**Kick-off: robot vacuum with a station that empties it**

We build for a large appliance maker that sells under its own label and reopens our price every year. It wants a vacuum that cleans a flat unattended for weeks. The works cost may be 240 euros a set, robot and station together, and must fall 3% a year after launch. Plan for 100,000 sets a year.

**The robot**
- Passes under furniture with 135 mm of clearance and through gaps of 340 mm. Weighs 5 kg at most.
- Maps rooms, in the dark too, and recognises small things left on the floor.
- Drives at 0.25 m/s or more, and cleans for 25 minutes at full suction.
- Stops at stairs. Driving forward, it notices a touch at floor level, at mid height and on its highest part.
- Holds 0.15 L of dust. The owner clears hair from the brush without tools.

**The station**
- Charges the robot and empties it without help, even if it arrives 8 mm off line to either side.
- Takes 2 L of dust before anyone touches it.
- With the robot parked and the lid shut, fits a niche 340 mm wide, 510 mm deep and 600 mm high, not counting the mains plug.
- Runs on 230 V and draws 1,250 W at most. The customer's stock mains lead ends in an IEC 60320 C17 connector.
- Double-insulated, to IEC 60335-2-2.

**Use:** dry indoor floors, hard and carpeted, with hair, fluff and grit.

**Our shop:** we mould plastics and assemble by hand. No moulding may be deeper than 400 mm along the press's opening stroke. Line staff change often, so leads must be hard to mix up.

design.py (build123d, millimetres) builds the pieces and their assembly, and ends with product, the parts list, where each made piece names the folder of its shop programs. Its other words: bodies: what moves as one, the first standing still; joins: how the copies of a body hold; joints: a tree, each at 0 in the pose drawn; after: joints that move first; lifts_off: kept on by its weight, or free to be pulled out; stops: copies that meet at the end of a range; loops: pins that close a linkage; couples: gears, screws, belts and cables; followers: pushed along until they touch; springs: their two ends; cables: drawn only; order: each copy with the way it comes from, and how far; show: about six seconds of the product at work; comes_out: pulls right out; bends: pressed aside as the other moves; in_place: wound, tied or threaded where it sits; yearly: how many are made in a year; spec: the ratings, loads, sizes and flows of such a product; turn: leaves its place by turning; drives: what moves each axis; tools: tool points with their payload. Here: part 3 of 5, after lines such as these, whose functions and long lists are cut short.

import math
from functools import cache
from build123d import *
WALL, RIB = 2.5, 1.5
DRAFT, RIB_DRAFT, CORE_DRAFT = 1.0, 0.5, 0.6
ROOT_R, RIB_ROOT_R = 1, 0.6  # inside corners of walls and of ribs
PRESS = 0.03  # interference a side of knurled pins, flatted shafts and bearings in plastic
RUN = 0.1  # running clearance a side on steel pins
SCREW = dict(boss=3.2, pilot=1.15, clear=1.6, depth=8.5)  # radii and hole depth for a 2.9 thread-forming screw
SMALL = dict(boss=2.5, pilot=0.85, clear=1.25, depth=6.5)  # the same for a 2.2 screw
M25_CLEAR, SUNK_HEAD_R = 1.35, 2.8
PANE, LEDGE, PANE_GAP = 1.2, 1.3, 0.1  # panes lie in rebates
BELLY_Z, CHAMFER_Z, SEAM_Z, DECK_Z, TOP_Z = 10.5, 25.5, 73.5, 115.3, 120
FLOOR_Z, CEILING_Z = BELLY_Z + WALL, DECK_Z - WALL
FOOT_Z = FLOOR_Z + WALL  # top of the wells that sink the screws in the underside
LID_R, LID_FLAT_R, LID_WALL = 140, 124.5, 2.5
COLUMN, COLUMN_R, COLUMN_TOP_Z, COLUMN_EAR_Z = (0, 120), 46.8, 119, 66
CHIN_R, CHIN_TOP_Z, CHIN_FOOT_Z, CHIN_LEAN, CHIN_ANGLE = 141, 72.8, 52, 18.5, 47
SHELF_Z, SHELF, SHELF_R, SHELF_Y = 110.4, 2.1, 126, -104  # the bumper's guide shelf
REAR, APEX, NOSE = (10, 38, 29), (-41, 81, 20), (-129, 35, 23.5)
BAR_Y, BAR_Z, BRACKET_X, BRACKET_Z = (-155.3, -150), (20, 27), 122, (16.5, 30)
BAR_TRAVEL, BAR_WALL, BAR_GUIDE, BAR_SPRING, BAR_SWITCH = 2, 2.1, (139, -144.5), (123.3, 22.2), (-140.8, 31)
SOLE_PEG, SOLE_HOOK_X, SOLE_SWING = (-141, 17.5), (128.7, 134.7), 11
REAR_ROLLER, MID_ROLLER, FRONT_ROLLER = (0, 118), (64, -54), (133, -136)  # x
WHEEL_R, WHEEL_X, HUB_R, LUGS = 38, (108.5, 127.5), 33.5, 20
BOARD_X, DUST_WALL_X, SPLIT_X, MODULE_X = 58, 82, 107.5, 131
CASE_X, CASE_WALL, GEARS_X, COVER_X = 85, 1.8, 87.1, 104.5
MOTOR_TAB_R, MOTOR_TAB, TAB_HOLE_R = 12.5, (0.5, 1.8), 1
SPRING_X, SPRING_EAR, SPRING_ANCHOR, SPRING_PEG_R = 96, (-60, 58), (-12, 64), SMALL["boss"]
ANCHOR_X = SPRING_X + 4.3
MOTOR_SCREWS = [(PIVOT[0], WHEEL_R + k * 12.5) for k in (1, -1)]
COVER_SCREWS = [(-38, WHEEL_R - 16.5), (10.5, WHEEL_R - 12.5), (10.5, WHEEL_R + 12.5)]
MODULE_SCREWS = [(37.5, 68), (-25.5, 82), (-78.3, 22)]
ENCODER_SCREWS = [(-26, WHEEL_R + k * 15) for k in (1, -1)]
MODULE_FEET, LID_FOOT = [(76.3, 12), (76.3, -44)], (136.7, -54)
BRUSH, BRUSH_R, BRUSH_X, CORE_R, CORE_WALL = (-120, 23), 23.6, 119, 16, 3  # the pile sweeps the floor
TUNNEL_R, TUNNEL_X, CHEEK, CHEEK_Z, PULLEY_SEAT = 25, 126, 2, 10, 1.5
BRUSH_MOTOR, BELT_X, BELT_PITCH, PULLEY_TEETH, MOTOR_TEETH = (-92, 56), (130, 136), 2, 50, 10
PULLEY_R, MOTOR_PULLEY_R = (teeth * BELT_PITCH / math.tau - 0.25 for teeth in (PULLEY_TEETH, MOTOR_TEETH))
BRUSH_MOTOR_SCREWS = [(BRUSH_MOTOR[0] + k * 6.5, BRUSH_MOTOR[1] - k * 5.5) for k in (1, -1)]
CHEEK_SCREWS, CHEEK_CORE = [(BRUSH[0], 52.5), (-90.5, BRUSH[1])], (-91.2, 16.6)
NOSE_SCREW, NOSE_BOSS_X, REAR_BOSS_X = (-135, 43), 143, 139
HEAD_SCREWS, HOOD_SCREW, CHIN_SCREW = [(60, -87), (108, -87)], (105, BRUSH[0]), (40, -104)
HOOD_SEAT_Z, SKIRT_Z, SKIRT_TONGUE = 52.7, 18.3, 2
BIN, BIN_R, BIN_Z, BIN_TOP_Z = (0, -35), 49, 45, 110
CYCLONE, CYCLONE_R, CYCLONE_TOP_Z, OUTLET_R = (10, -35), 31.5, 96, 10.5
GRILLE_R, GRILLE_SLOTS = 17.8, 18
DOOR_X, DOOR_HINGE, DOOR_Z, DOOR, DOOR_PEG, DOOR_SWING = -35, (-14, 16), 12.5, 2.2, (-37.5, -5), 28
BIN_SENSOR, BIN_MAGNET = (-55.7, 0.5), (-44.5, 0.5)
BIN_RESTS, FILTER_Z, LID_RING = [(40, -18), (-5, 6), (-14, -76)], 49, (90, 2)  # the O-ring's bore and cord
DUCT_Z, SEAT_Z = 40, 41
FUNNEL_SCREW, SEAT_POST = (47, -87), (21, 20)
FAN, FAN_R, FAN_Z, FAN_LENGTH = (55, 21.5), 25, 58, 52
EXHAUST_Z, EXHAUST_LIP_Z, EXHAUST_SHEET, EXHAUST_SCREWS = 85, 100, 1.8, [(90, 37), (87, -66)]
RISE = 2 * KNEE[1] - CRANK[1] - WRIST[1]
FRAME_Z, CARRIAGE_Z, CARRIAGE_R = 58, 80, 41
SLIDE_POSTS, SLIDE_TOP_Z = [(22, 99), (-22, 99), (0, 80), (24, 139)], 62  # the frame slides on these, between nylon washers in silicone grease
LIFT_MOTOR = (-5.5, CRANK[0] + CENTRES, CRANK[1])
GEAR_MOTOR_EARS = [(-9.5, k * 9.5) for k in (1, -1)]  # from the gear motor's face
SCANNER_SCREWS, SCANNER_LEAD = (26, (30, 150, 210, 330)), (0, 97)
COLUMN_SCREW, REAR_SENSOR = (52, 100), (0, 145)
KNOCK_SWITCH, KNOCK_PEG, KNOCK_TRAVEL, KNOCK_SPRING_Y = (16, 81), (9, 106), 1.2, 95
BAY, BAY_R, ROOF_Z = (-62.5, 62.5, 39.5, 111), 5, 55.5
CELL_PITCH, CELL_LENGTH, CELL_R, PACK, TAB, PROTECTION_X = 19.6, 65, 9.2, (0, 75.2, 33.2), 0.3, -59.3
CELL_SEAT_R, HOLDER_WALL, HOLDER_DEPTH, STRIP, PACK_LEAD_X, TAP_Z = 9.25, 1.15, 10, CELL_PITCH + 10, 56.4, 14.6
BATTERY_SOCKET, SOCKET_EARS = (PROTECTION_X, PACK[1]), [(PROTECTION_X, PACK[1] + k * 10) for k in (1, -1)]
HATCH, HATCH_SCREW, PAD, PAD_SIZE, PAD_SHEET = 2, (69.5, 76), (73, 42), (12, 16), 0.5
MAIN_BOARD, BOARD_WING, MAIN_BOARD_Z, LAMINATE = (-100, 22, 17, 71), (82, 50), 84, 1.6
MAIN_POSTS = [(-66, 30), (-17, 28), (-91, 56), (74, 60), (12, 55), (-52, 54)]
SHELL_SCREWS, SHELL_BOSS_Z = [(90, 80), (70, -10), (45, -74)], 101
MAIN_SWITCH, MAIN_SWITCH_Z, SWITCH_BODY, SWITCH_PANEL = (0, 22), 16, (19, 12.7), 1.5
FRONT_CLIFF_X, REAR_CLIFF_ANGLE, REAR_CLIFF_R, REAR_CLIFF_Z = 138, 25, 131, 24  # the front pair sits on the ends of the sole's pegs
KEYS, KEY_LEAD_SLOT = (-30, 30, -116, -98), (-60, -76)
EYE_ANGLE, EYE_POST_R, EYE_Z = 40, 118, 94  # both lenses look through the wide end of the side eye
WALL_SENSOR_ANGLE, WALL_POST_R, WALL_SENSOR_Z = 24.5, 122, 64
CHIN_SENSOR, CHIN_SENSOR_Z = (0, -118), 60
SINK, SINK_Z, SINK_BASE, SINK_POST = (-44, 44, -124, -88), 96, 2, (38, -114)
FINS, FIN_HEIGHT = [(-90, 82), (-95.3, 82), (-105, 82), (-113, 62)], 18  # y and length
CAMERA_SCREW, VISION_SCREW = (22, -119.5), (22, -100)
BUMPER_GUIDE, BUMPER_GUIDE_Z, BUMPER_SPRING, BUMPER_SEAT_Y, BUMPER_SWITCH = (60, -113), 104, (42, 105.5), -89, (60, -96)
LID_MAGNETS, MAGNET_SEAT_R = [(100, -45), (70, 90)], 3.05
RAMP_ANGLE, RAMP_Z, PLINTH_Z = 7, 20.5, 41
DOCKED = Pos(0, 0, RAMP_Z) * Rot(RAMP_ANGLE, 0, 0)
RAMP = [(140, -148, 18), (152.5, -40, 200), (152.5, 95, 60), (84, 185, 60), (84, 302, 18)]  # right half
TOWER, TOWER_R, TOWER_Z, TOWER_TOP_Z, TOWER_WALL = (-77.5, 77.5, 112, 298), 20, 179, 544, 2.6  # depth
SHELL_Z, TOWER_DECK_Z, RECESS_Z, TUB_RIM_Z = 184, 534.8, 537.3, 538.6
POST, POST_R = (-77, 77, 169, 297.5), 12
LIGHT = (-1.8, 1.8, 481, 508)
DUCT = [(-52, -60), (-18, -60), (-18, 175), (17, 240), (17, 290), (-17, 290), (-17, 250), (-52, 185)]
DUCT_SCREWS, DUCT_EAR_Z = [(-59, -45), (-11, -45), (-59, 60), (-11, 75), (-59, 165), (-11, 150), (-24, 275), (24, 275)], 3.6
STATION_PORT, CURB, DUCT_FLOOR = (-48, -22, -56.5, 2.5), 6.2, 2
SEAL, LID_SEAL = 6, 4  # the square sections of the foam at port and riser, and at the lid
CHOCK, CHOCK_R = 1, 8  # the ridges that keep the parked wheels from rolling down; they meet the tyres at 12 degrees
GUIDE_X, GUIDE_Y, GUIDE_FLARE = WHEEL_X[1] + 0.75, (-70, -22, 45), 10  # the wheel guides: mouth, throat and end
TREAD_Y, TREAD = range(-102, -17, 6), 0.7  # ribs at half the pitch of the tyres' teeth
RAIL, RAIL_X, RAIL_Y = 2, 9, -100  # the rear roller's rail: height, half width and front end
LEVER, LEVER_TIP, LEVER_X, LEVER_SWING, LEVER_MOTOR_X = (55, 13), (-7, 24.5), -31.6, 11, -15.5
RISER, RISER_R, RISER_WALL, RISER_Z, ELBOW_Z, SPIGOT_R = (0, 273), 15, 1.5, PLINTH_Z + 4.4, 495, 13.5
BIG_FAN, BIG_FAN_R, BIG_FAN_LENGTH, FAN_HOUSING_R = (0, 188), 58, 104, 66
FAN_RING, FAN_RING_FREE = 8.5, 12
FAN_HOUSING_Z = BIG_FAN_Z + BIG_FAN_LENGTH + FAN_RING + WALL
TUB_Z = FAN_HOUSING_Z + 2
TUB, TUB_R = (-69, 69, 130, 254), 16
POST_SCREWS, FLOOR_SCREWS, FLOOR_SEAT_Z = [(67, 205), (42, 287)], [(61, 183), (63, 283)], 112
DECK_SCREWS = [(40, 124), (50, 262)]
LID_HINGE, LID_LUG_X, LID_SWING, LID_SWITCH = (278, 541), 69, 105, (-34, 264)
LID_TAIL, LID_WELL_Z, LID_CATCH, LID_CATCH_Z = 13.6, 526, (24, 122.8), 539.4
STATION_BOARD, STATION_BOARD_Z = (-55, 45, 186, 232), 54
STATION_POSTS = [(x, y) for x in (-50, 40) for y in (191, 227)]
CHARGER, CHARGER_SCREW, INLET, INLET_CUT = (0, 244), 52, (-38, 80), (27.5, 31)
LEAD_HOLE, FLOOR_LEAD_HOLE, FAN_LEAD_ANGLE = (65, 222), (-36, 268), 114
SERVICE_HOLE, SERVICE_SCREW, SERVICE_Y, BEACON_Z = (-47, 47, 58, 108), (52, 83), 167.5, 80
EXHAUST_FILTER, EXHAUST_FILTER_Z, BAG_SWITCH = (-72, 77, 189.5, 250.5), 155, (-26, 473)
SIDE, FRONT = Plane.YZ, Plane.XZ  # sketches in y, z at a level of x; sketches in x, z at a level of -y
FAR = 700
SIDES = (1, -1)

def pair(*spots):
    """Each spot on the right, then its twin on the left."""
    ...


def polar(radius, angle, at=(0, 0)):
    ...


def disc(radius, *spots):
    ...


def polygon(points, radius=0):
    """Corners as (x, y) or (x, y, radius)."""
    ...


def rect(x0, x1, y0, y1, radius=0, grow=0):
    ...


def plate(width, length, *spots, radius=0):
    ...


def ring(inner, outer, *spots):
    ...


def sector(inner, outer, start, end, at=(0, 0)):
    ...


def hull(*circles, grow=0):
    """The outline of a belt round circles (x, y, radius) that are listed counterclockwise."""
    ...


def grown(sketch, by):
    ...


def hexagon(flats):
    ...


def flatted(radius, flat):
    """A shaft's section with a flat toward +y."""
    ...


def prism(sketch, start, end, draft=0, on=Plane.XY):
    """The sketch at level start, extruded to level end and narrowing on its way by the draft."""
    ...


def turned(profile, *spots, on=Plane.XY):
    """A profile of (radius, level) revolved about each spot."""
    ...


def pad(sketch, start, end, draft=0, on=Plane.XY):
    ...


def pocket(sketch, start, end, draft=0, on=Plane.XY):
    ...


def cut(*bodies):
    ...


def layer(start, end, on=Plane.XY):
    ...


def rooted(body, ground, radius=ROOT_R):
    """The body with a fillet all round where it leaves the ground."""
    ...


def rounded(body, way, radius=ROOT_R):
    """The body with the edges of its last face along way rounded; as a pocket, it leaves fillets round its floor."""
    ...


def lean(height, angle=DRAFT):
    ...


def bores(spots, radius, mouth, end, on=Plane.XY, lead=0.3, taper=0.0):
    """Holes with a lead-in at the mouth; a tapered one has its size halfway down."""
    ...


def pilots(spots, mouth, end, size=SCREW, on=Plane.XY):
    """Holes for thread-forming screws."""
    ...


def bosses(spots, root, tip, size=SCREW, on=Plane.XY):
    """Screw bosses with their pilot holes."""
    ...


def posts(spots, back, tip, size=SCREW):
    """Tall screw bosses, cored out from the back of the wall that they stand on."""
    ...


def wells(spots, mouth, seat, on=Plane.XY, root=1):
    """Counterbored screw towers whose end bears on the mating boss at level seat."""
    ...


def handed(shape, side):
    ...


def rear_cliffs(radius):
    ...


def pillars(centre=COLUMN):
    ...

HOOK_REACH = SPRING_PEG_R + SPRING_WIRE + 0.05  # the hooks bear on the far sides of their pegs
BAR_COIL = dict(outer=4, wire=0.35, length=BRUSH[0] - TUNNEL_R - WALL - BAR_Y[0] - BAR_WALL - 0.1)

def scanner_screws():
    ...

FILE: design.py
def make_heat_sink():
    """It takes the 6 W of camera and vision module; its fins run across the robot, in line with the exhaust duct's mouth."""
    fins = Sketch([plate(length, 1.6, (0, y), radius=0.6).face() for y, length in FINS])
    with BuildPart() as sink:
        pad(rect(*SINK, 3), 0, SINK_BASE, 2)
        pad(fins, -FIN_HEIGHT, 0.5, -1.5)
        pocket(disc(SCREW["clear"], *pair(SINK_POST)) + disc(M25_CLEAR, *pair(CAMERA_SCREW, VISION_SCREW)), 0, SINK_BASE)
    return sink.part


def make_main_board():
    with BuildPart() as board:
        (x0, x1, y0, y1), (wing_x, wing_y) = MAIN_BOARD, BOARD_WING
        pad(polygon([(x0, y0), (x1, y0), (x1, wing_y), (wing_x, wing_y), (wing_x, y1), (x0, y1)], 3), 0, LAMINATE)
        pocket(disc(SCREW["clear"], *MAIN_POSTS), 0, LAMINATE)
    return board.part


def make_station_board():
    with BuildPart() as board:
        pad(rect(*STATION_BOARD, 3), 0, LAMINATE)
        pocket(disc(SCREW["clear"], *STATION_POSTS), 0, LAMINATE)
    return board.part


# ================================================================ station
def under_ramp(depth=0.0):
    """All that lies this far under the ramp and the level plinth behind it."""
    slope = math.tan(math.radians(RAMP_ANGLE))
    knee = (PLINTH_Z - RAMP_Z) / slope
    return prism(polygon([(-400, RAMP_Z - 400 * slope - depth), (knee, PLINTH_Z - depth), (400, PLINTH_Z - depth), (400, -60), (-400, -60)]), -FAR, FAR, on=SIDE)


def ramp_outline(grow=0.0):
    outline = polygon(RAMP + [(-x, y, r) for x, y, r in RAMP[::-1]])
    return grown(outline, grow) if grow else outline


def duct(grow=0.0):
    return grown(polygon(DUCT, 6), grow) if grow else polygon(DUCT, 6)


def contacts():
    return [tuple((DOCKED * Pos(x, y, BELLY_Z - PAD_SHEET)).position) for x, y in pair(PAD)]


def make_ramp():
    with BuildPart() as ramp:
        add(prism(ramp_outline(), 0, PLINTH_Z + 1, 1.5) & under_ramp())
        room = prism(ramp_outline(lean(5, 1.5) - WALL), -6, 2 * PLINTH_Z, 1.5)
        slope = DOCKED * layer(-100, -WALL * math.cos(math.radians(RAMP_ANGLE)))
        cut(rounded(room & slope, Axis.Z) & rounded(room & layer(-6, PLINTH_Z - WALL), Axis.Z) & prism(rect(-FAR, FAR, -132, FAR), -2, FAR))
        deck = prism(ramp_outline(WALL), -1, PLINTH_Z + 1) - under_ramp(WALL)
        # a rail carries the rear roller, so the belly passes over the port's seal and comes down on it only as it parks
        rail = lambda drop: polygon([(REAR_ROLLER[1] - 1, -drop), (REAR_ROLLER[1] - 1 - RAIL / math.tan(math.radians(RAMP_ANGLE)), RAIL - drop),
                                     (RAIL_Y + 15, RAIL - drop), (RAIL_Y, -drop), (RAIL_Y + 1, -drop - 1), (REAR_ROLLER[1] - 2, -drop - 1)])
        add(DOCKED * prism(rail(0), -RAIL_X, RAIL_X, on=SIDE))
        cut(DOCKED * prism(rail(WALL), WALL - RAIL_X, RAIL_X - WALL, on=SIDE))
        # under it: the duct's walls, ribs below the wheel tracks and the tower, and screw bosses
        webs = [rect(x - 0.6, x + 0.6, -133, 128) for x, _ in pair((sum(WHEEL_X) / 2, 0))] + [rect(x - 0.6, x + 0.6, -133, 299.5) for x in (-58, 50)]
        webs += [rect(x0, x1, y - 0.6, y + 0.6) for y in (-100, -20, 85) for x0, x1 in ((-sum(WHEEL_X) / 2, -58), (50, sum(WHEEL_X) / 2))]
        add(rooted(prism(sum(webs[1:], webs[0]), 0, PLINTH_Z, -RIB_DRAFT), deck, RIB_ROOT_R) - prism(disc(6, *DUCT_SCREWS), -1, DUCT_EAR_Z))
        add(rooted(prism(duct(1.6) - duct(), DUCT_FLOOR + 1, PLINTH_Z, -RIB_DRAFT), deck))
        add(prism(disc(SMALL["boss"], *DUCT_SCREWS), DUCT_EAR_Z, PLINTH_Z, -RIB_DRAFT) & under_ramp(1))
        pilots(DUCT_SCREWS, DUCT_EAR_Z, DUCT_EAR_Z + SMALL["depth"], SMALL)
        pocket(rect(LEVER[0] - 4.3, LEVER[0] + 4.3, 0, LEVER[1]) + disc(4.3, LEVER), DUCT[1][0] - 1, DUCT[1][0] + 3, on=SIDE)
        pocket(plate(4, 10, (50, 100)) + plate(16, 4, *pair((LEAD_HOLE[0] + 4, 85))), -1, 14)  # notches for the leads
        pad(disc(SCREW["boss"], *pair(*POST_SCREWS)), PLINTH_Z - 1, PLINTH_Z - 10, RIB_DRAFT)
        pilots(pair(*POST_SCREWS), PLINTH_Z, PLINTH_Z - SCREW["depth"])
        # on it: a bevel for the rollers at its lip, a hollow that spares the parked brush's pile, the curb of the emptying port,
        # the flared wheel guides, the tread and the chocks, and the contacts' sockets
        cut(DOCKED * prism(disc(BRUSH_R + 0.4, BRUSH), -BRUSH_X - 1, BRUSH_X + 1, on=SIDE))
        lip = RAMP[0][1]
        pocket(polygon([(lip - 1, 0.6), (lip + 8, 3.6), (lip + 8, 10), (lip - 1, 10)]), -FAR, FAR, on=SIDE)
        add((prism(rect(*STATION_PORT, 2, SEAL + 0.4), 0, PLINTH_Z, RIB_DRAFT) & under_ramp(-CURB)) - under_ramp(1))
        pocket(rect(*STATION_PORT, 2), 0, PLINTH_Z)
        mouth, throat, end = GUIDE_Y
        guide = [(GUIDE_X + GUIDE_FLARE, mouth), (GUIDE_X, throat), (GUIDE_X, end), (GUIDE_X + 2.4, end), (GUIDE_X + 2.4, throat), (GUIDE_X + GUIDE_FLARE + 2.4, mouth)]
        guides = Sketch([polygon([(side * x, y) for x, y in guide], 0.8).face() for side in SIDES])
        add((prism(guides, RAMP_Z, 0, -RIB_DRAFT) + prism(guides, RAMP_Z, PLINTH_Z, RIB_DRAFT) & under_ramp(-5)) - under_ramp(1))
        tread = Sketch([polygon([(y - 1.5, -0.5), (y + 1.5, -0.5), (y + 0.5, TREAD), (y - 0.5, TREAD)]).face() for y in TREAD_Y])
        chock = (-math.sqrt((WHEEL_R + CHOCK_R + 0.1) ** 2 - (WHEEL_R + CHOCK_R - CHOCK) ** 2), CHOCK - CHOCK_R)
        for side in SIDES:
            add(DOCKED * prism(disc(CHOCK_R, chock), side * WHEEL_X[0], side * (GUIDE_X + 1), on=SIDE) - under_ramp(1))
            add(DOCKED * prism(tread, side * (WHEEL_X[0] - GUIDE_FLARE), side * (WHEEL_X[1] - 1), on=SIDE))
        for x, y, z in contacts():
            add(prism(disc(5, (x, y)), z - 5, z - 15, RIB_DRAFT) - under_ramp(WALL - 0.2))
            pocket(disc(3 - PRESS, (x, y)), 0, PLINTH_Z)
        pocket(disc(RISER_R - 2, RISER) + disc(5, *pair(LEAD_HOLE)), PLINTH_Z - 3, PLINTH_Z)
    return ramp.part


def make_duct_cover():
    """It is unscrewed to clear a blockage or to change the lever's motor."""
    y, z = LEVER
    with BuildPart() as cover:
        pad(duct(2.4) + rect(DUCT[1][0], 19, y - 14, y + 14, 3) + disc(5.6, *DUCT_SCREWS), 0, DUCT_FLOOR)
        pad(duct(-0.4) - duct(-2), DUCT_FLOOR - 0.5, DUCT_FLOOR + 2.5, DRAFT)  # the tongue that locates it
        pad(rect(y - 4.1, y + 4.1, DUCT_FLOOR - 0.5, z - 1) - disc(4.3, LEVER), DUCT[1][0], DUCT[1][0] + 1.6, on=SIDE)
        pad(plate(1.8, 7, (LEVER_X - 3.1, y)), DUCT_FLOOR - 0.5, z + 2, DRAFT)  # keeps the lever on its shaft
        bosses([(LEVER_MOTOR_X - dx, y + dy) for dx, dy in GEAR_MOTOR_EARS], DUCT_FLOOR - 0.5, z - 5, SMALL)
        pad(disc(4.2, *DUCT_SCREWS), DUCT_FLOOR - 0.5, DUCT_EAR_Z)
        pocket(disc(2.5, *DUCT_SCREWS), 0, DUCT_FLOOR)
        pocket(disc(SMALL["clear"], *DUCT_SCREWS), 0, DUCT_EAR_Z)
    return cover.part


def make_duct_seal():
    """Its ends butt on the cover's tab under the lever's shaft."""
    with BuildPart() as seal:
        pad(duct(2.6) - duct(-0.3) - plate(8, 8.2, (DUCT[1][0], LEVER[0])), 0, 1.5)
    return seal.part


def make_port_seal():
    with BuildPart() as seal:
        pad(rect(*STATION_PORT, 2, SEAL) - rect(*STATION_PORT, 2), 0, SEAL)
    return seal.part


def make_door_lever():
    (y, z), (tip_y, tip_z) = LEVER, LEVER_TIP
    belly, elbow = (y - 25, DUCT_FLOOR + 3.4, 3), (tip_y + 2, DUCT_FLOOR + 2.7, 2.3)
    arm = hull((y, z, 4), belly) + hull(belly, elbow) + hull((tip_y, tip_z, 2), elbow)
    with BuildPart() as lever:
        pad(arm, LEVER_X - 1.8, LEVER_X + 1.8, on=SIDE)
        pad(disc(4, LEVER), LEVER_X, LEVER_MOTOR_X - 2.1, RIB_DRAFT, SIDE)
        pocket(flatted(1.5 - PRESS, 1 - PRESS).rotate(Axis.Z, -90).translate((y, z, 0)), LEVER_MOTOR_X, LEVER_MOTOR_X - 11, on=SIDE)
        pocket(disc(2, LEVER), LEVER_X - 1.8, LEVER_MOTOR_X - 12.5, DRAFT, SIDE)
    return lever.part


def post_skin(inset=0.0):
    return prism(rect(*POST, POST_R, -inset), TOWER_Z, PLINTH_Z + inset, RIB_DRAFT)


def make_post():
    floor = PLINTH_Z + WALL
    with BuildPart() as post:
        add(post_skin())
        cut(rounded(post_skin(WALL), -Axis.Z))
        posts(pair(*FLOOR_SCREWS), PLINTH_Z, FLOOR_SEAT_Z)
        bosses(STATION_POSTS + pair((CHARGER_SCREW, CHARGER[1])), floor - 1, STATION_BOARD_Z)
        add(rooted(prism(disc(RISER_R + 7, RISER), floor - 1, RISER_Z + WALL, RIB_DRAFT), layer(0, floor)))
        add(rooted(prism(disc(RISER_R + 2.2, RISER), floor, floor + 12, RIB_DRAFT), layer(0, RISER_Z + WALL)))
        bores([RISER], RISER_R + 0.25, floor + 12, RISER_Z, lead=0.6, taper=CORE_DRAFT)
        pocket(disc(RISER_R + 4.3, RISER), PLINTH_Z, RISER_Z, DRAFT)
        pocket(disc(5, *pair(LEAD_HOLE)) + disc(SCREW["clear"], *pair(*POST_SCREWS)), PLINTH_Z, floor)
        # in the back: the cut-out for a fused IEC 60320 C18 inlet, and the exhaust slots
        pocket(plate(*(size + 0.2 for size in INLET_CUT), INLET, radius=2) + plate(3, 44, *[(x, 140) for x in range(-48, 49, 8)], radius=1.4), -POST[3] + 5, -POST[3] - 1, on=FRONT)
        # in the front: the opening through which the leads are plugged, and its cover's bosses
        pocket(rect(*SERVICE_HOLE, 5), -POST[2] - 5, -POST[2] + 1, -RIB_DRAFT, FRONT)
        pad(disc(SMALL["boss"], *pair(SERVICE_SCREW)), -SERVICE_Y, -POST[2] - 2, -RIB_DRAFT, FRONT)
        bores(pair(SERVICE_SCREW), SMALL["pilot"], -SERVICE_Y, -POST[2] - 5, FRONT)
        # the exhaust filter slides in through a notch in the right side, onto two ribs on the left
        x0, x1, y0, y1 = EXHAUST_FILTER
        pocket(rect(x1 - 8, x1 + 2, y0 - 0.1, y1 + 0.1), EXHAUST_FILTER_Z, TOWER_Z, -RIB_DRAFT)
        add(prism(plate(8, 1, (x0, y0 + 4), (x0, y1 - 6)), EXHAUST_FILTER_Z, floor - 1, -RIB_DRAFT) & post_skin(1))
    return post.part


def make_service_cover():
    """Clear to infrared, for the beacon that sits in its frame."""
    face = -SERVICE_Y
    with BuildPart() as cover:
        pad(rect(-SERVICE_SCREW[0] - 6, SERVICE_SCREW[0] + 6, SERVICE_HOLE[2] - 4, SERVICE_HOLE[3] + 4, 5), face + 2, face - 1.9, -DRAFT, FRONT)
        pocket(rect(-SERVICE_SCREW[0] - 4.2, SERVICE_SCREW[0] + 4.2, SERVICE_HOLE[2] - 2.2, SERVICE_HOLE[3] + 2.2, 3.2), face, face - 2, -DRAFT, FRONT)
        pad(plate(32.8, 12.8, (0, BEACON_Z), radius=1.4) - plate(30.2, 10.2, (0, BEACON_Z)), face, face - 1.9, on=FRONT)
        pocket(disc(SMALL["clear"], *pair(SERVICE_SCREW)), face + 2, face, on=FRONT)
    return cover.part

def fan_ears():
    return [polar(FAN_HOUSING_R + 6, 45 + 90 * k, BIG_FAN) for k in range(4)]


def tub_screws():
    return [polar(FAN_HOUSING_R - 11, 45 + 90 * k, BIG_FAN) for k in range(4)]


def make_tower_floor():
    top = TOWER_Z + TOWER_WALL
    with BuildPart() as floor:
        pad(rect(*TOWER, TOWER_R), SHELL_Z, TOWER_Z, DRAFT)
        fillet(floor.edges().group_by(Axis.Z)[0], 4)
        pad(rect(*TOWER, TOWER_R, -TOWER_WALL - 0.2), SHELL_Z - 1, SHELL_Z + 4, DRAFT)
        pocket(rect(*TOWER, TOWER_R, -TOWER_WALL - 1.8), SHELL_Z + 4, top, DRAFT)
        wells(pair(*FLOOR_SCREWS), top, FLOOR_SEAT_Z)
        bosses(fan_ears(), top - 1, top + 9)
        pad(ring(38.2, 40, BIG_FAN), top - 1, top + 5, RIB_DRAFT)
        # the ring that centres the fan housing has gaps for its ears and for the vestige of its gate
        pad(ring(FAN_HOUSING_R + 0.3, FAN_HOUSING_R + 2, BIG_FAN) - disc(6.5, *fan_ears(), polar(FAN_HOUSING_R, 0, BIG_FAN)), top - 1, top + 3, RIB_DRAFT)
        exhaust = [sector(43, 60, a, a + 24, BIG_FAN).face() for a in range(8, 150, 28)]
        pocket(Sketch(exhaust) + disc(RISER_R + 0.3, RISER) + disc(8, FLOOR_LEAD_HOLE), TOWER_Z, top)
    return floor.part


def fan_lead_notch():
    """In the fan housing's foot, so that the fan's leads pass beside the exhaust filter."""
    outline = plate(12, 7, (FAN_HOUSING_R - 1, 0)).rotate(Axis.Z, FAN_LEAD_ANGLE).translate((*BIG_FAN, 0))
    return prism(outline, TOWER_Z + TOWER_WALL, TOWER_Z + TOWER_WALL + 7.5, 3)


def make_fan_housing():
    foot, seat = TOWER_Z + TOWER_WALL, FAN_HOUSING_Z - WALL
    with BuildPart() as housing:
        pad(disc(FAN_HOUSING_R, BIG_FAN), foot, FAN_HOUSING_Z, RIB_DRAFT)
        pad(Sketch([hull((*ear, 4), (*polar(FAN_HOUSING_R - 4, 45 + 90 * k, BIG_FAN), 4)).face() for k, ear in enumerate(fan_ears())]), foot + 9, foot + 9 + WALL)
        pocket(disc(FAN_HOUSING_R - WALL, BIG_FAN), foot, seat, RIB_DRAFT)
        pad(ring(38.2, 40, BIG_FAN), seat + 1, seat - 5, RIB_DRAFT)
        pad(disc(SCREW["boss"], *tub_screws()), seat + 1, seat - 5.5, RIB_DRAFT)
        pad(disc(SCREW["boss"], *tub_screws()), seat + 1, TUB_Z, DRAFT)
        pilots(tub_screws(), TUB_Z, TUB_Z - SCREW["depth"])
        pocket(disc(23, BIG_FAN), seat, TUB_Z)
        pocket(disc(SCREW["clear"], *fan_ears()), foot, foot + 12)
        cut(fan_lead_notch())
    return housing.part


def make_fan_ring():
    with BuildPart() as mount:
        pad(ring(21.7, 38), 0, FAN_RING_FREE)
    return mount.part


def make_tub_seal():
    with BuildPart() as seal:
        pad(ring(24, 32), 0, 3)
    return seal.part


def make_riser_seal():
    with BuildPart() as seal:
        pad(ring(RISER_R - 2, RISER_R - 2 + SEAL), 0, SEAL)
    return seal.part


def tub_skin(inset=0.0):
    return prism(rect(*TUB, TUB_R, -inset), TOWER_DECK_Z, TUB_Z + inset, RIB_DRAFT)


def tub_rim():
    """It rises through the tower's deck, and carries the lid's seal."""
    return rect(*TUB, TUB_R, LID_SEAL - WALL) - rect(*TUB, TUB_R, -WALL)


def make_bag_tub():
    flange, floor = TOWER_DECK_Z - WALL, TUB_Z + WALL
    with BuildPart() as tub:
        add(tub_skin())
        pad(rect(TUB[0] - 2, TUB[1] + 2, 119.5, 272, 14) - rect(-9, 9, 0, 125), flange, TOWER_DECK_Z)
        cut(rounded(tub_skin(WALL), -Axis.Z))
        pad(tub_rim(), TOWER_DECK_Z, TUB_RIM_Z, RIB_DRAFT)
        pad(disc(SCREW["boss"], *pair(*DECK_SCREWS)), flange + 1, flange - 7.5, RIB_DRAFT)
        pilots(pair(*DECK_SCREWS), TOWER_DECK_Z, TOWER_DECK_Z - SCREW["depth"])
        # the floor: a grille too fine for a finger, the filter's seat, and ribs that keep the bag off it
        pad(ring(40.2, 42, BIG_FAN), floor - 1, floor + 8, RIB_DRAFT)
        pad(plate(1.8, 96, *pair((47, 192))), floor - 1, floor + 12, RIB_DRAFT)
        pocket(Sketch([sector(r, r + 7.5, a, a + 76, BIG_FAN).face() for r in (5.5, 15) for a in range(7, 360, 90)]) + disc(SCREW["clear"], *tub_screws()), TUB_Z, floor)
        pocket(disc(SPIGOT_R + 0.1, (RISER[0], ELBOW_Z)) + plate(8.2, 8.2, BAG_SWITCH), -TUB[3] + 5, -TUB[3] - 1, on=FRONT)
        pocket(plate(8.2, 8.2, LID_SWITCH), flange, TOWER_DECK_Z)
    return tub.part


def make_motor_filter():
    with BuildPart() as foam:
        pad(disc(40.4), 0, 10)
    return foam.part


def make_riser():
    with BuildPart() as riser:
        pad(ring(RISER_R - RISER_WALL, RISER_R), 0, ELBOW_Z - 20 - RISER_Z)
    return riser.part


def make_elbow():
    """About the crossing of its axes: a socket down for the riser, a spigot forward for the bag."""
    outer, reach = RISER_R + 2, RISER[1] - TUB[3] + 15
    with BuildPart() as elbow:
        add(turned([(0, 17), (outer - 0.3, 17, 3), (outer, 0), (outer - 0.45, -32), (0, -32)]))
        pad(disc(SPIGOT_R), 0, reach, on=FRONT)
        pocket(disc(RISER_R - 0.6), -21, 15, DRAFT)
        pocket(disc(SPIGOT_R - 1.5), reach, 0, RIB_DRAFT, FRONT)
        bores([(0, 0)], RISER_R + 0.2, -32, -20, lead=0.5, taper=CORE_DRAFT)
    return elbow.part


def tower_skin(inset=0.0):
    # the walls lean in by half a degree
    return prism(rect(*TOWER, TOWER_R, -inset), SHELL_Z, TOWER_TOP_Z, RIB_DRAFT)


def tower_top(grow=0.0):
    """The outline at the tower's top edge."""
    return rect(*TOWER, TOWER_R, grow - lean(TOWER_TOP_Z - SHELL_Z, RIB_DRAFT))


def make_tower_shell():
    hinge_y, hinge_z = LID_HINGE
    # behind the hinge the lid's tail dips into a well, and meets its front wall
    reach, drop = polar(LID_TAIL, LID_SWING)
    stop = hinge_y + reach + (TOWER_TOP_Z - WALL - hinge_z) * math.sin(math.radians(LID_SWING)) - lean(TOWER_TOP_Z - hinge_z + drop)
    lugs = rect(LID_LUG_X, FAR, hinge_y - 5, FAR) + rect(-FAR, -LID_LUG_X, hinge_y - 5, FAR)
    with BuildPart() as shell:
        add(tower_skin())
        fillet(shell.edges().group_by(Axis.Z)[-1], 1.2)
        room = prism(rect(-FAR, FAR, -FAR, FAR), 0, LID_WELL_Z - WALL) + prism(rect(-FAR, FAR, -FAR, stop - 2.3), TOWER_DECK_Z, LID_WELL_Z - WALL, -DRAFT)
        cut(rounded(tower_skin(TOWER_WALL) & room, Axis.Z))
        # the lid's recess with the hinge lugs and the magnets' seats, and the mouth of the bag's room
        pocket((tower_top(-2.4) & rect(-FAR, FAR, 0, hinge_y)) - lugs, TOWER_TOP_Z, RECESS_Z, DRAFT)
        pocket(tower_top(-2.4) & rect(-LID_LUG_X, LID_LUG_X, stop, FAR), TOWER_TOP_Z, LID_WELL_Z, DRAFT)
        pad(disc(4.3, *pair(LID_CATCH)), RECESS_Z - 0.5, LID_CATCH_Z)
        bores(pair(LID_CATCH), MAGNET_SEAT_R, LID_CATCH_Z, LID_CATCH_Z - 2)
        pocket(rect(*TUB, TUB_R, LID_SEAL - WALL + 0.3) + plate(11, 11, LID_SWITCH, radius=1) + disc(SCREW["clear"], *pair(*DECK_SCREWS)), TOWER_DECK_Z, RECESS_Z)
        pocket(disc(1.5 - PRESS, LID_HINGE), -FAR, FAR, on=SIDE)
        pocket(rect(*LIGHT, 1.7), -TOWER[2] + 1, -TOWER[2] - 8, on=FRONT)
    return shell.part


def make_station_lid():
    under, hinge_y, tail_x = TOWER_TOP_Z - WALL, LID_HINGE[0], LID_LUG_X - 0.6
    webs = plate(RIB, FAR, (-33, 0), (0, 0), (33, 0)) + plate(FAR, RIB, (0, 160), (0, 192), (0, 224))
    with BuildPart() as lid:
        pad(tower_top(-2.9) & (rect(-FAR, FAR, 0, hinge_y - 6) + rect(-tail_x, tail_x, 0, hinge_y + LID_TAIL)), under, TOWER_TOP_Z)
        # the skirt, ribs and rests that bear the suction, the thick front lip, the magnets' seats, the knuckle and a finger notch
        pad(tower_top(-3.1) & rect(-FAR, FAR, 0, TUB[2] - 2.2), under + 0.5, under - 1.5)
        pad(rect(*TUB, TUB_R, -WALL - 0.5) - rect(*TUB, TUB_R, -WALL - 2), under + 0.5, under - 3.5, DRAFT)
        pad(webs & rect(*TUB, TUB_R, -WALL - 1.2), under + 0.5, under - 9, RIB_DRAFT)
        pad(disc(2.5, *pair((20, LID_SWITCH[1]))), under + 0.5, RECESS_Z + 0.2, DRAFT)
        pad(disc(4.3, *pair(LID_CATCH)), under + 0.5, LID_CATCH_Z)
        bores(pair(LID_CATCH), MAGNET_SEAT_R, LID_CATCH_Z, LID_CATCH_Z + 2)
        pad(disc(2.9, LID_HINGE), -tail_x, tail_x, on=SIDE)
        # the lid thickens toward the knuckle, for a hand that pushes it against its stop
        haunch = polygon([(TUB[3] + 3, under), (hinge_y, under - 2.2), (hinge_y + LID_TAIL - 1, under), (hinge_y, under + 1)])
        add(prism(haunch, -tail_x, tail_x, on=SIDE) & prism(tower_top(-2.9) - disc(3, LID_SWITCH), RECESS_Z, TOWER_TOP_Z))
        for side in SIDES:
            pocket(disc(1.5 + RUN, LID_HINGE), side * LID_LUG_X, side * (LID_LUG_X - 15.6), on=SIDE)
        pocket(rect(-13, 13, 100, 126.5, 4), TOWER_TOP_Z, under - 1.5)
    return lid.part


def make_lid_seal():
    with BuildPart() as seal:
        pad(tub_rim(), 0, LID_SEAL)
    return seal.part


def make_light_guide():
    with BuildPart() as guide:
        add(prism(rect(*LIGHT, 1.7, -0.1), -TOWER[2], -TOWER[2] - 7, on=FRONT) & tower_skin())
        add((prism(rect(*LIGHT, 1.7, 3), -TOWER[2], -TOWER[2] - 7, on=FRONT) & tower_skin(TOWER_WALL)))
    return guide.part


# ================================================================ bought parts, to their outer catalogue sizes
def make_screw(d, length, head, height, point):
    tip = [(0.1 * d, -length), (d / 2, point - length)] if point > 1 else [(d / 2 - point, -length), (d / 2, point - length)]
    with BuildPart() as screw:
        add(turned([(0, -length), *tip, (d / 2, 0), (head / 2, 0), (head / 2, 0.55 * height), (0.33 * head, height), (0, height)]))
        pocket(plate(0.5 * head, 0.12 * head) + plate(0.12 * head, 0.5 * head), height, 0.45 * height)
    return screw.part


def make_sunk_screw():
    with BuildPart() as screw:
        add(turned([(0, -6), (1, -6), (1.25, -5.75), (1.25, -1.55), (SUNK_HEAD_R, 0), (0, 0)]))
        pocket(hexagon(1.5), 0, -1)
    return screw.part


def make_pin(d, length):
    with BuildPart() as pin:
        pad(disc(d / 2), 0, length)
        chamfer(pin.edges().filter_by(GeomType.CIRCLE), 0.1 * d)
    return pin.part


def make_ring(bore, outside, width):
    with BuildPart() as body:
        pad(ring(bore / 2, outside / 2), 0, width)
    return body.part


def make_magnet():
    with BuildPart() as magnet:
        pad(disc(3), 0, 2)
        chamfer(magnet.edges().filter_by(GeomType.CIRCLE), 0.15)
    return magnet.part


def make_e_clip():
    with BuildPart() as clip:
        pad(ring(1.6, 3.5) - rect(-1.35, 1.35, 0, 4), 0, 0.6)
    return clip.part


def make_can_motor(radius, length, holes, shaft):
    """Along z with its front face at 0: a pilot of 10, and two M2.5 holes."""
    with BuildPart() as can:
        add(turned([(shaft + 0.05, 1.5), (4.95, 1.5), (4.95, 0), (radius, 0, 1), (radius, -length, 1), (shaft + 0.05, -length)]))
        pocket(disc(1.25, *holes), 0, -4.5)
    return can.part


def make_wheel_motor():
    """The can, with two tabs that pass through plated holes in its board and are soldered from outside."""
    with BuildPart() as can:
        add(make_can_motor(16, 19, WHEEL_MOTOR_HOLES, 1.5))
        pad(plate(*MOTOR_TAB, *pair((MOTOR_TAB_R, 0))), -18.5, BOARD_X - LAMINATE - 1.5 - DUST_WALL_X)
    return can.part


def make_wheel_rotor():
    """The shaft, with a flat for the pinion and the encoder's magnet disc."""
    with BuildPart() as rotor:
        pad(disc(1.5), -21, 4.5)
        pad(flatted(1.5, 1), 4.5, 9)
        pad(disc(7), -21.5, -19.3)
        pad(disc(2.5), 1.6, 2.2)
    return rotor.part


def make_brush_rotor():
    with BuildPart() as rotor:
        pad(disc(1.15), -51, 11)
        pad(disc(2.2), -51, -50.1)
        pad(disc(2.2), 1.6, 2.2)
    return rotor.part


def make_motor_pulley():
    start, end = (x - TUNNEL_X for x in BELT_X)
    with BuildPart() as pulley:
        pad(disc(MOTOR_PULLEY_R) - disc(0.55, *[polar(MOTOR_PULLEY_R - 0.15, 360 * k / MOTOR_TEETH) for k in range(MOTOR_TEETH)]), start - 0.3, end + 0.3)
        pad(disc(4.6), start - 1, start - 0.3)
        pad(disc(4.6), end + 0.3, end + 1)
        pocket(disc(1.14), 0, end + 1)
    return pulley.part


def make_belt():
    wheels = (*BRUSH, PULLEY_R), (*BRUSH_MOTOR, MOTOR_PULLEY_R)
    with BuildPart() as belt:
        pad(hull(*wheels, grow=0.8) - hull(*wheels), *BELT_X, on=SIDE)
    return belt.part


def make_brush_pile():
    with BuildPart() as pile:
        pad(ring(CORE_R + 0.02, BRUSH_R), -BRUSH_X, BRUSH_X)
    return pile.part


def gear_motor(gearbox):
    """An N20 motor with its gearbox, encoder and bracket; the shaft points to +x."""
    with BuildPart() as case:
        pad(plate(12, 10), -gearbox, 0, on=SIDE)
        pad(disc(6) & plate(12, 10), -gearbox - 20, -gearbox, on=SIDE)
        pad(hull(*[(*ear, 2.8) for ear in GEAR_MOTOR_EARS]), -5, -3.8)
        pocket(disc(1.15, *GEAR_MOTOR_EARS), -5, -3.8)
        pocket(disc(1.55), 0, -6, on=SIDE)
        pocket(disc(2.6), -4, -6, on=SIDE)
    return case.part


def make_lift_motor():
    return gear_motor(9)


def make_lever_motor():
    return gear_motor(12.5)


def make_gear_motor_shaft():
    with BuildPart() as shaft:
        pad(disc(2.5), -5.9, -4.1)
        pad(disc(1.5), -5, 1)
        pad(flatted(1.5, 1), 1, 10)
    return shaft.part


def make_fan_case():
    """Inlet below, impeller chamber, a ring passage round the motor, and an outlet at one side."""
    with BuildPart() as case:
        add(turned([(12, 0), (FAN_R, 0, 1), (FAN_R, FAN_LENGTH), (0, FAN_LENGTH), (0, 44), (2.05, 44), (2.05, 15), (14, 15),
                    (14, FAN_LENGTH - 2), (FAN_R - 1.2, FAN_LENGTH - 2), (FAN_R - 1.2, 1.5), (12, 1.5)]))
        pocket(Sketch([sector(22, 27, a, a + 34).face() for a in range(-95, -10, 38)]), 29.5, 47)
    return case.part


def make_impeller(radius, shaft, low, disc_z, end):
    blades = Sketch([plate(0.62 * radius, 0.04 * radius, (0.64 * radius, 0.12 * radius)).face().rotate(Axis.Z, 40 * k) for k in range(9)])
    with BuildPart() as rotor:
        pad(disc(radius), disc_z, disc_z + math.copysign(1.5, end - low))
        pad(blades, low, disc_z)
        pad(disc(shaft), (low + disc_z) / 2, end)
    return rotor.part


def make_big_fan_case():
    top = BIG_FAN_LENGTH
    outside = [(0, -6), (22, -6), (22, 0), (40, 0, 2), (40, 66), (BIG_FAN_R, 68, 2), (BIG_FAN_R, top - 8, 3), (40, top), (22, top), (22, top + 6)]
    inside = [(20, top + 6), (20, top - 2), (39.5, top - 2), (BIG_FAN_R - 1.5, top - 9.5), (BIG_FAN_R - 1.5, 69.5), (38.5, 67.5), (38.5, 3), (29, 3), (29, 76), (4.05, 76), (4.05, 4), (0, 4)]
    with BuildPart() as case:
        add(turned(outside + inside))
        pocket(Sketch([sector(36, 42, a, a + 50).face() for a in range(20, 360, 90)]), 14, 40)
    return case.part


def make_scanner_base():
    with BuildPart() as base:
        add(turned([(0, 0), (32.5, 0), (32.5, 16.5, 2), (10, 16.5), (10, 11), (12, 11), (12, 8), (0, 8)]))
        pocket(disc(1.25, *[polar(SCANNER_SCREWS[0], angle) for angle in SCANNER_SCREWS[1]]), 0, 4.5)
    return base.part


def make_scanner_head():
    with BuildPart() as head:
        add(turned([(0, 8.1), (11.9, 8.1), (11.9, 10.9), (9.95, 10.9), (9.95, 17), (30, 17), (30, 33, 1.5), (0, 33)]))
        pocket(disc(3.6, (-8, 25), (8, 25)), 25, 31, on=FRONT)
    return head.part


def make_depth_camera():
    top = SINK_Z + SINK_BASE
    with BuildPart() as camera:
        pad(rect(-31, 31, -131, -115, 2), top, top + 11.8)
        pad(rect(-9, 9, -131, -124.5, 1), top, 80)
        pad(disc(3.6, (-22, 104), (0, 104), (22, 104), (0, 86)), 131, 132.5, on=FRONT)
        pocket(disc(1.25, *pair(CAMERA_SCREW)), top, top + 5)
    return camera.part


def make_vision_module():
    top = SINK_Z + SINK_BASE
    with BuildPart() as module:
        pad(rect(-30, 30, -112, -89, 1.5), top, top + 6)
        pad(plate(20, 18, (0, -100.5)), top + 6, top + 8)
        pocket(disc(1.25, *pair(VISION_SCREW)), top, top + 5)
    return module.part


def make_range_sensor():
    """Its ear lies on z = 0; it looks toward -y."""
    with BuildPart() as sensor:
        pad(disc(3) + rect(-3, 3, -6, 0), 0, 1.5)
        pad(rect(-7, 7, -14, -5, 1), 0, 8)
        pad(disc(2.4, (-3.3, 4), (3.3, 4)), 14, 14.6, on=FRONT)
        pocket(disc(1.15), 0, 1.5)
    return sensor.part


def make_cliff_sensor():
    """Its ear lies on z = 0; it looks down, 10 beside its screw."""
    with BuildPart() as sensor:
        pad(disc(3) + rect(-3, 3, -7, 0), 0, 1.5)
        pad(rect(-4.5, 4.5, -14, -6, 1), -8, 1.5)
        pocket(disc(1.3, (0, -8.4), (0, -11.6)), -8, -7.4)
        pocket(disc(1.15), 0, 1.5)
    return sensor.part


def make_corner_sensor(side=1):
    """A cliff sensor with an upright ear, which lies on x = 0; it looks down, 8 behind its screw."""
    with BuildPart() as sensor:
        pad(disc(2.8) + rect(0, 5, -2.8, 2.8), 0, 1.5, on=SIDE)
        pad(rect(1, 8, 4, 12, 1), -5, 4.5)
        pocket(disc(1.3, (5, 6.4), (5, 9.6)), -5, -4.4)
        pocket(disc(1.15), 0, 1.5, on=SIDE)
    return handed(sensor.part, side)


def make_bin_sensor():
    with BuildPart() as sensor:
        pad(plate(6, 5, radius=0.8), 0, 9)
        pocket(plate(3, 2), 0, 3.5)
    return sensor.part


def make_dust_sensor():
    """Emitter and receiver have the same housing; it looks toward -y."""
    with BuildPart() as sensor:
        add(make_bin_sensor())
        pad(disc(1.5, (0, 6)), 2.5, 3.4, on=FRONT)
    return sensor.part


def make_key_panel():
    """Start/stop and dock keys that sense a finger through the top lid, and lamps that shine through it."""
    with BuildPart() as panel:
        pad(rect(*KEYS, 2), DECK_Z, TOP_Z - LID_WALL - 0.1)
    return panel.part


def make_beacon():
    with BuildPart() as beacon:
        pad(plate(30, 10, (0, BEACON_Z), radius=1), -SERVICE_Y, -SERVICE_Y - 9, on=FRONT)
        pocket(disc(2.6, *[(x, BEACON_Z) for x in (-9, 0, 9)]), -SERVICE_Y, -SERVICE_Y - 2, on=FRONT)
    return beacon.part


def make_exhaust_filter():
    """A frame round a pleated pack, with a foam lip against the tower's floor, and an end plate with a grip and two snap arms."""
    x0, x1, y0, y1 = EXHAUST_FILTER
    low, middle = EXHAUST_FILTER_Z, (y0 + y1) / 2
    with BuildPart() as cassette:
        pad(rect(x0, x1, y0, y1), low, TOWER_Z)
        for mouth, depth in ((low, 2), (TOWER_Z, -4)):
            pocket(rect(x0 + 6, x1 - 14, y0 + 2, y1 - 2), mouth, mouth + depth)
        pad(rect(y0 - 2, y1 + 2, low - 2, TOWER_Z, 1), x1, x1 + 1.5, on=SIDE)
        pocket(plate(30, 9, (middle, low + 10), radius=3), x1 + 1.5, x1 - 8, on=SIDE)
        snap_arms(y1 - y0, 10, WALL + 0.15, Pos(x1, middle, (low + TOWER_Z) / 2) * Rot(0, 90, 0) * Rot(0, 0, 90))
    return cassette.part


def make_light_barrier():
    with BuildPart() as barrier:
        pad(plate(5, 8), 0, 9)
        pocket(plate(6, 3.2), 2, 9)
    return barrier.part


def make_microswitch():
    with BuildPart() as switch:
        pad(plate(12.8, 6.4), 0, 5.8)
        pocket(disc(1, (-3.25, 0), (3.25, 0)), 0, 5.8)
    return switch.part


def make_switch_lever():
    with BuildPart() as lever:
        pad(polygon([(-6, 3.2), (-4.5, 3.2), (6, 6.2), (6, 6.5), (-4.5, 3.5), (-6, 3.5)]), 1, 4.8)
    return lever.part


def snap_arms(width, depth, panel, turn=Rot()):
    """Two springy arms with barbs, on a body that hangs under its flange at z = 0."""
    for side in SIDES:
        edge = side * width / 2
        slit = rect(edge - side * 1.4, edge - side * 0.6, 0, -panel - 7) + rect(edge - side * 1.4, edge, 0, -0.3)
        cut(turn * prism(slit, -FAR, FAR, on=FRONT))
        barb = polygon([(edge - side * 0.1, -panel - 0.05), (edge + side * 0.6, -panel - 0.05), (edge - side * 0.1, -panel - 4)])
        add(turn * prism(barb, -depth / 2, depth / 2, on=FRONT))


def make_rocker_switch():
    with BuildPart() as switch:
        pad(plate(21, 15), 0, 2)
        pad(plate(*SWITCH_BODY), -11, 0)
        snap_arms(SWITCH_BODY[0], 8, SWITCH_PANEL)
        pad(plate(0.8, 4.8, (-3.5, 0), (3.5, 0)), -17.1, -11)
        pad(polygon([(-8.3, 2), (8.3, 2), (8.3, 5.1), (0, 3.1), (-8.3, 3)]), -5, 5, on=FRONT)
    return switch.part


def make_battery_plug():
    with BuildPart() as plug:
        pad(plate(4.4, 10.2), PACK[2] + 15, ROOF_Z + 6)
        chamfer(plug.edges().group_by(Axis.Z)[-1], 0.8)
    return plug.part


def make_battery_socket():
    with BuildPart() as body:
        pad(plate(7, 13, BATTERY_SOCKET, radius=1), ROOF_Z, ROOF_Z + 10)
        pad(hull(*[(*ear, 2.8) for ear in SOCKET_EARS]), ROOF_Z + 7, ROOF_Z + 8.5)
        pocket(plate(4.5, 10.3, BATTERY_SOCKET), ROOF_Z, ROOF_Z + 6.8)
        pocket(disc(SMALL["clear"], *SOCKET_EARS), ROOF_Z + 7, ROOF_Z + 8.5)
    return body.part


def make_lid_ring():
    bore, cord = LID_RING
    with BuildPart() as o_ring:
        Torus((bore + cord) / 2, cord / 2)
    return o_ring.part


def make_cell():
    with BuildPart() as cell:
        add(turned([(0, 0), (CELL_R - 0.4, 0), (CELL_R, 0.5), (CELL_R, 63.3), (CELL_R - 0.4, 63.8), (3.3, 63.8), (3.3, CELL_LENGTH), (0, CELL_LENGTH)]))
        pad(ring(4, CELL_R - 0.4), 63.8, 64.1)  # the insulating ring
    return cell.part


def make_protection_board():
    reach = CELL_LENGTH / 2 + TAB - HOLDER_DEPTH
    with BuildPart() as board:
        pad(rect(PACK[1] - reach, PACK[1] + reach, PACK[2] - 15, PACK[2] + 15), PROTECTION_X + LAMINATE / 2, PROTECTION_X - LAMINATE / 2, on=SIDE)
        pad(plate(6, 5, *[(PACK[1] + y, PACK[2] - 7) for y in (-12, -4, 4, 12)]), PROTECTION_X, PROTECTION_X - 1.8, on=SIDE)
    return board.part


def make_filter_cartridge():
    height = BIN_TOP_Z - FILTER_Z
    pleats = polygon([polar((15.2, 12.6)[k % 2], 7.5 * k) for k in range(48)])
    with BuildPart() as cartridge:
        pad(disc(GRILLE_R - 2.3), 0, 3)  # the lower cap has a soft lip that grips in the grille
        pad(pleats, 3, height - 3)
        pad(disc(15.3), height - 3, height)
        pocket(disc(OUTLET_R), 0, height - 3)
    return cartridge.part


def make_contact_pin():
    with BuildPart() as contact:
        add(turned([(0, -19), (0.8, -19), (0.8, -15), (3, -15), (3, -5), (4, -5), (4, -4.2), (1.5, -4.2), (1.5, 0, 1.3), (0, 0)]))
    return contact.part


def make_charger():
    with BuildPart() as charger:
        pad(plate(2 * CHARGER_SCREW - 12, 20, radius=2), 0, 56)
        pad(hull(*[(x, 0, 4) for x in (CHARGER_SCREW, -CHARGER_SCREW)]), 0, 2)
        pocket(disc(SCREW["clear"], *pair((CHARGER_SCREW, 0))), 0, 2)
    return charger.part


def make_mains_inlet():
    """Its flange bears on y = 0; the fuse's drawer lies over the socket."""
    with BuildPart() as inlet:
        pad(plate(INLET_CUT[0] + 4, INLET_CUT[1] + 4, radius=3), 0, -2, on=FRONT)
        pad(plate(*INLET_CUT, radius=2), 0, 20, on=FRONT)
        snap_arms(INLET_CUT[0], 8, WALL + 0.2, Rot(-90, 0, 0))
        pocket(plate(23.5, 16, (0, -5), radius=3), -2, 14, on=FRONT)
        pad(plate(2, 4, (-7, -5), (7, -5)), 1, 26, on=FRONT)
        pad(plate(24, 8, (0, 9.5), radius=1), -2, -2.8, on=FRONT)
    return inlet.part


def make_plunger_switch():
    top = TOWER_TOP_Z - WALL - TOWER_DECK_Z
    with BuildPart() as switch:
        pad(plate(10, 10, radius=1), 0, 1.5)
        pad(plate(8, 8), -14, 0)
        snap_arms(8, 4, WALL)
        add(turned([(0, 1), (1.5, 1), (1.5, top, 1), (0, top)]))
    return switch.part


def make_status_lamp():
    with BuildPart() as lamp:
        add(prism(rect(*LIGHT, 0, 2.5), -TUB[2] + 4, -TUB[2] - 2, on=FRONT) - tub_skin())
    return lamp.part


def make_dust_bag():
    low, high = TUB_Z + WALL + 12, TOWER_DECK_Z - 6
    with BuildPart() as bag:
        pad(rect(-61, 61, 141, 242, 14), low, high)
        pocket(rect(-61, 61, 141, 242, 14, -1), low + 1, high - 1)
        pad(plate(70, 62, (0, ELBOW_Z), radius=6), -241.5, -244.2, on=FRONT)
        pocket(disc(SPIGOT_R - 0.35, (0, ELBOW_Z)), -235, -245, on=FRONT)
    return bag.part


# ================================================================ places
def across(side, x, spot):
    """On an axis along x through spot (y, z), with the piece's z pointing outward on that side."""
    return DOCKED * Pos(side * x, *spot[:2]) * Rot(0, 90 * side, 0)


def inward(side, x, spot):
    return across(side, x, spot) * Rot(180, 0, 0)


def upright(spot, z):
    return DOCKED * Pos(*spot[:2], z)


def lifted(spot, z):
    """On the LiDAR's carriage."""
    return upright(spot, z + RISE)


def hanging(spot, z):
    return upright(spot, z) * Rot(180, 0, 0)


def looking(spot, z, heading, hung=False):
    return upright(spot, z) * Rot(0, 0, heading + 90) * Rot(0, 180 * hung, 0)


def between(start, end):
    """A piece's z from start toward end, both in the robot's frame and at the same x; its y lies along x."""
    run = Vector(end) - Vector(start)
    return DOCKED * Plane(start, x_dir=Vector(1, 0, 0).cross(run), z_dir=run).location


def point(x, y, z):
    return [round(v, 3) for v in (DOCKED * Pos(x, y, z)).position]


def way(x, y, z):
    return [round(v, 5) for v in (Rot(RAMP_ANGLE, 0, 0) * Pos(x, y, z)).position]


def heading(spot):
    return math.degrees(math.atan2(spot[1], spot[0]))


RANGE_SENSORS = [
    looking(CHIN_SENSOR, CHIN_SENSOR_Z, -90), looking(REAR_SENSOR, FRAME_Z + 4, 90),
    *[looking(spot, EYE_Z, heading(spot), True) for spot in pair(polar(EYE_POST_R, EYE_ANGLE - 90))],
    *[looking(spot, WALL_SENSOR_Z, heading(spot), True) for spot in pair(polar(WALL_POST_R, WALL_SENSOR_ANGLE))]]
CLIFF_SENSORS = [looking(spot, REAR_CLIFF_Z + 8, heading(spot)) for spot in rear_cliffs(REAR_CLIFF_R - 10)]
CORNER_SENSORS = [DOCKED * Pos(s * FRONT_CLIFF_X, *SOLE_PEG) for s in SIDES]
SWITCHES = [*[hanging(spot, CEILING_Z) for spot in pair(BUMPER_SWITCH)], *[upright(spot, ROOF_Z) * Rot(0, 0, 180) for spot in pair(KNOCK_SWITCH)],
            *[across(-1, x, BAR_SWITCH) * Rot(0, 0, 180) for x in (-TUNNEL_X - CHEEK - 5.8, TUNNEL_X + CHEEK)]]
GEAR_MOTORS = [DOCKED * Pos(*LIFT_MOTOR), Pos(LEVER_MOTOR_X, *LEVER) * Rot(0, 0, 180)]
WASHERS = [*[hanging(spot, BUMPER_GUIDE_Z) for spot in pair(BUMPER_GUIDE)], *[hanging(spot, BAR_Z[1] - WALL - 0.1) for spot in pair(BAR_GUIDE)],
           *[across(s, ANCHOR_X, SPRING_ANCHOR) for s in SIDES]]
WIDE_WASHERS = [upright(spot, SLIDE_TOP_Z + 0.2) for spot in SLIDE_POSTS]
TUB_SWITCHES = [Pos(*LID_SWITCH, TOWER_DECK_Z), Pos(BAG_SWITCH[0], TUB[3] - WALL - lean(TOWER_DECK_Z - BAG_SWITCH[1], RIB_DRAFT), BAG_SWITCH[1]) * Rot(90 - RIB_DRAFT, 0, 0)]
MAINS_INLET = Pos(INLET[0], POST[3] - lean(TOWER_Z - INLET[1] - INLET_CUT[1] / 2 - 2, RIB_DRAFT), INLET[1])
MAGNETS = [*[upright(spot, z) for z in (DECK_Z - 2, DECK_Z) for spot in pair(*LID_MAGNETS)],
           *[Pos(*spot, z) for z in (LID_CATCH_Z - 2, LID_CATCH_Z) for spot in pair(LID_CATCH)], upright(BIN_MAGNET, BIN_Z + 2)]
ROLLERS = [REAR_ROLLER, *pair(MID_ROLLER, FRONT_ROLLER)]
WHEEL_MOTOR_HOLES = [(WHEEL_R - z, 0) for _, z in MOTOR_SCREWS]
BRUSH_MOTOR_HOLES = [(BRUSH_MOTOR[1] - z, y - BRUSH_MOTOR[0]) for y, z in BRUSH_MOTOR_SCREWS]


def wheel_spring_ends(side):
    ear, anchor = Vector(side * SPRING_X, *SPRING_EAR), Vector(side * SPRING_X, *SPRING_ANCHOR)
    reach = (anchor - ear).normalized() * HOOK_REACH
    return tuple(ear - reach), tuple(anchor + reach)


def bar_spring_ends(side):
    x, z = BAR_SPRING
    return [(side * x, BAR_Y[0] + BAR_WALL + 0.05 + k * BAR_COIL["length"], z) for k in (0, 1)]


def bumper_spring_ends(side):
    x, z = BUMPER_SPRING
    return (side * x, SHELF_Y + 0.1, z), (side * x, BUMPER_SEAT_Y - 0.1, z)


DOOR_SPRING_ENDS = (*DOOR_PEG, DOOR_Z + DOOR), (*DOOR_PEG, BIN_Z)

# every screw by its size and its job; the place is the underside of its head
SCREWS = {
    "Screw": {
        **{f"module {s}": [across(s, SPLIT_X + WALL, spot) for spot in MODULE_SCREWS] for s in SIDES},
        "module feet": [hanging(spot, FOOT_Z - WALL) for spot in pair(*MODULE_FEET, LID_FOOT)],
        **{f"cheek {s}": [across(s, TUNNEL_X + CHEEK, spot) for spot in CHEEK_SCREWS] for s in SIDES},
        "head": [hanging(spot, BELLY_Z) for spot in pair(*HEAD_SCREWS)],
        "seat": [upright(spot, SEAT_Z + 2) for spot in (SEAT_POST, *pair(FUNNEL_SCREW))],
        "exhaust": [hanging(spot, EXHAUST_Z) for spot in EXHAUST_SCREWS],
        "hood": [hanging(spot, HOOD_SEAT_Z - WALL) for spot in pair(HOOD_SCREW)],
        "chin": [upright(spot, CHIN_FOOT_Z + 2 * PANE) for spot in pair(CHIN_SCREW)],
        "heat sink": [upright(spot, SINK_Z + SINK_BASE) for spot in pair(SINK_POST)],
        "column": [upright(spot, COLUMN_EAR_Z + WALL) for spot in pair(COLUMN_SCREW)],
        "main board": [upright(spot, MAIN_BOARD_Z + LAMINATE) for spot in MAIN_POSTS],
        "shell": [hanging(spot, SHELL_BOSS_Z - WALL) for spot in pair(*SHELL_SCREWS)],
        **{f"plate {s}": [across(s, REAR_BOSS_X + WALL, REAR), across(s, NOSE_BOSS_X + WALL, NOSE_SCREW)] for s in SIDES},
        "hatch": [hanging(spot, FOOT_Z - WALL) for spot in pair(HATCH_SCREW)],
        "station post": [Pos(*spot, PLINTH_Z + WALL) for spot in pair(*POST_SCREWS)],
        "station board": [Pos(*spot, STATION_BOARD_Z + LAMINATE) for spot in STATION_POSTS],
        "station charger": [Pos(*spot, STATION_BOARD_Z + 2) for spot in pair((CHARGER_SCREW, CHARGER[1]))],
        "station floor": [Pos(*spot, FLOOR_SEAT_Z + WALL) for spot in pair(*FLOOR_SCREWS)],
        "station fan": [Pos(*spot, TOWER_Z + TOWER_WALL + 9 + WALL) for spot in fan_ears()],
        "station tub": [Pos(*spot, TUB_Z + WALL) for spot in tub_screws()],
        "station deck": [Pos(*spot, RECESS_Z) for spot in pair(*DECK_SCREWS)]},

    "Small screw": {
        **{f"cover {s}": [across(s, COVER_X + 2, spot) for spot in COVER_SCREWS] for s in SIDES},
        **{f"encoder {s}": [inward(s, BOARD_X - LAMINATE, spot) for spot in ENCODER_SCREWS] for s in SIDES},
        **{job: [place * Pos(0, 0, 1.5) for place in places] for job, places in (
            ("chin sensor", RANGE_SENSORS[:1]), ("rear sensor", RANGE_SENSORS[1:2]), ("deck sensors", RANGE_SENSORS[2:]), ("cliff", CLIFF_SENSORS))},
        "bumper": [place * Pos(0, 0, 0.5) for place in WASHERS[:2]],
        "bar": [place * Pos(0, 0, 0.5) for place in WASHERS[2:4]],
        **{f"anchor {s}": [place * Pos(0, 0, 0.5)] for s, place in zip(SIDES, WASHERS[4:])},
        **{f"corner {s}": [across(s, FRONT_CLIFF_X + 1.5, SOLE_PEG)] for s in SIDES},
        "slide": [place * Pos(0, 0, 0.8) for place in WIDE_WASHERS],
        "station cover": [Pos(x, SERVICE_Y - 2, z) * Rot(90, 0, 0) for x, z in pair(SERVICE_SCREW)],
        "battery socket": [upright(spot, ROOF_Z + 8.5) for spot in SOCKET_EARS],
        "scanner cap": [hanging(spot, CARRIAGE_Z + RISE) for spot in pillars()],
        "station duct": [Pos(*spot, DUCT_FLOOR) * Rot(180, 0, 0) for spot in DUCT_SCREWS],
        **{job: [place * Pos(*ear, -3.8) for ear in GEAR_MOTOR_EARS] for job, place in zip(("lift motor", "station lever"), GEAR_MOTORS)}},
    "Sunk screw": {f"wheel motor {s}": [across(s, DUST_WALL_X + 2, spot) for spot in MOTOR_SCREWS] for s in SIDES},
    "Machine screw": {
        "brush motor": [across(1, TUNNEL_X + CHEEK, spot) for spot in BRUSH_MOTOR_SCREWS],
        "camera": [hanging(spot, SINK_Z) for spot in pair(CAMERA_SCREW, VISION_SCREW)],
        "scanner": [hanging(spot, CARRIAGE_Z + RISE) for spot in scanner_screws()]}}


def screw_places(kind):
    return [place for places in SCREWS[kind].values() for place in places]


def in_pack(x, y, z):
    """From the pack's middle, with the piece's z pointing back at it."""
    return DOCKED * Pos(PACK[0] + x, PACK[1] + y, PACK[2] + z) * Rot(math.copysign(90, y), 0, 0)
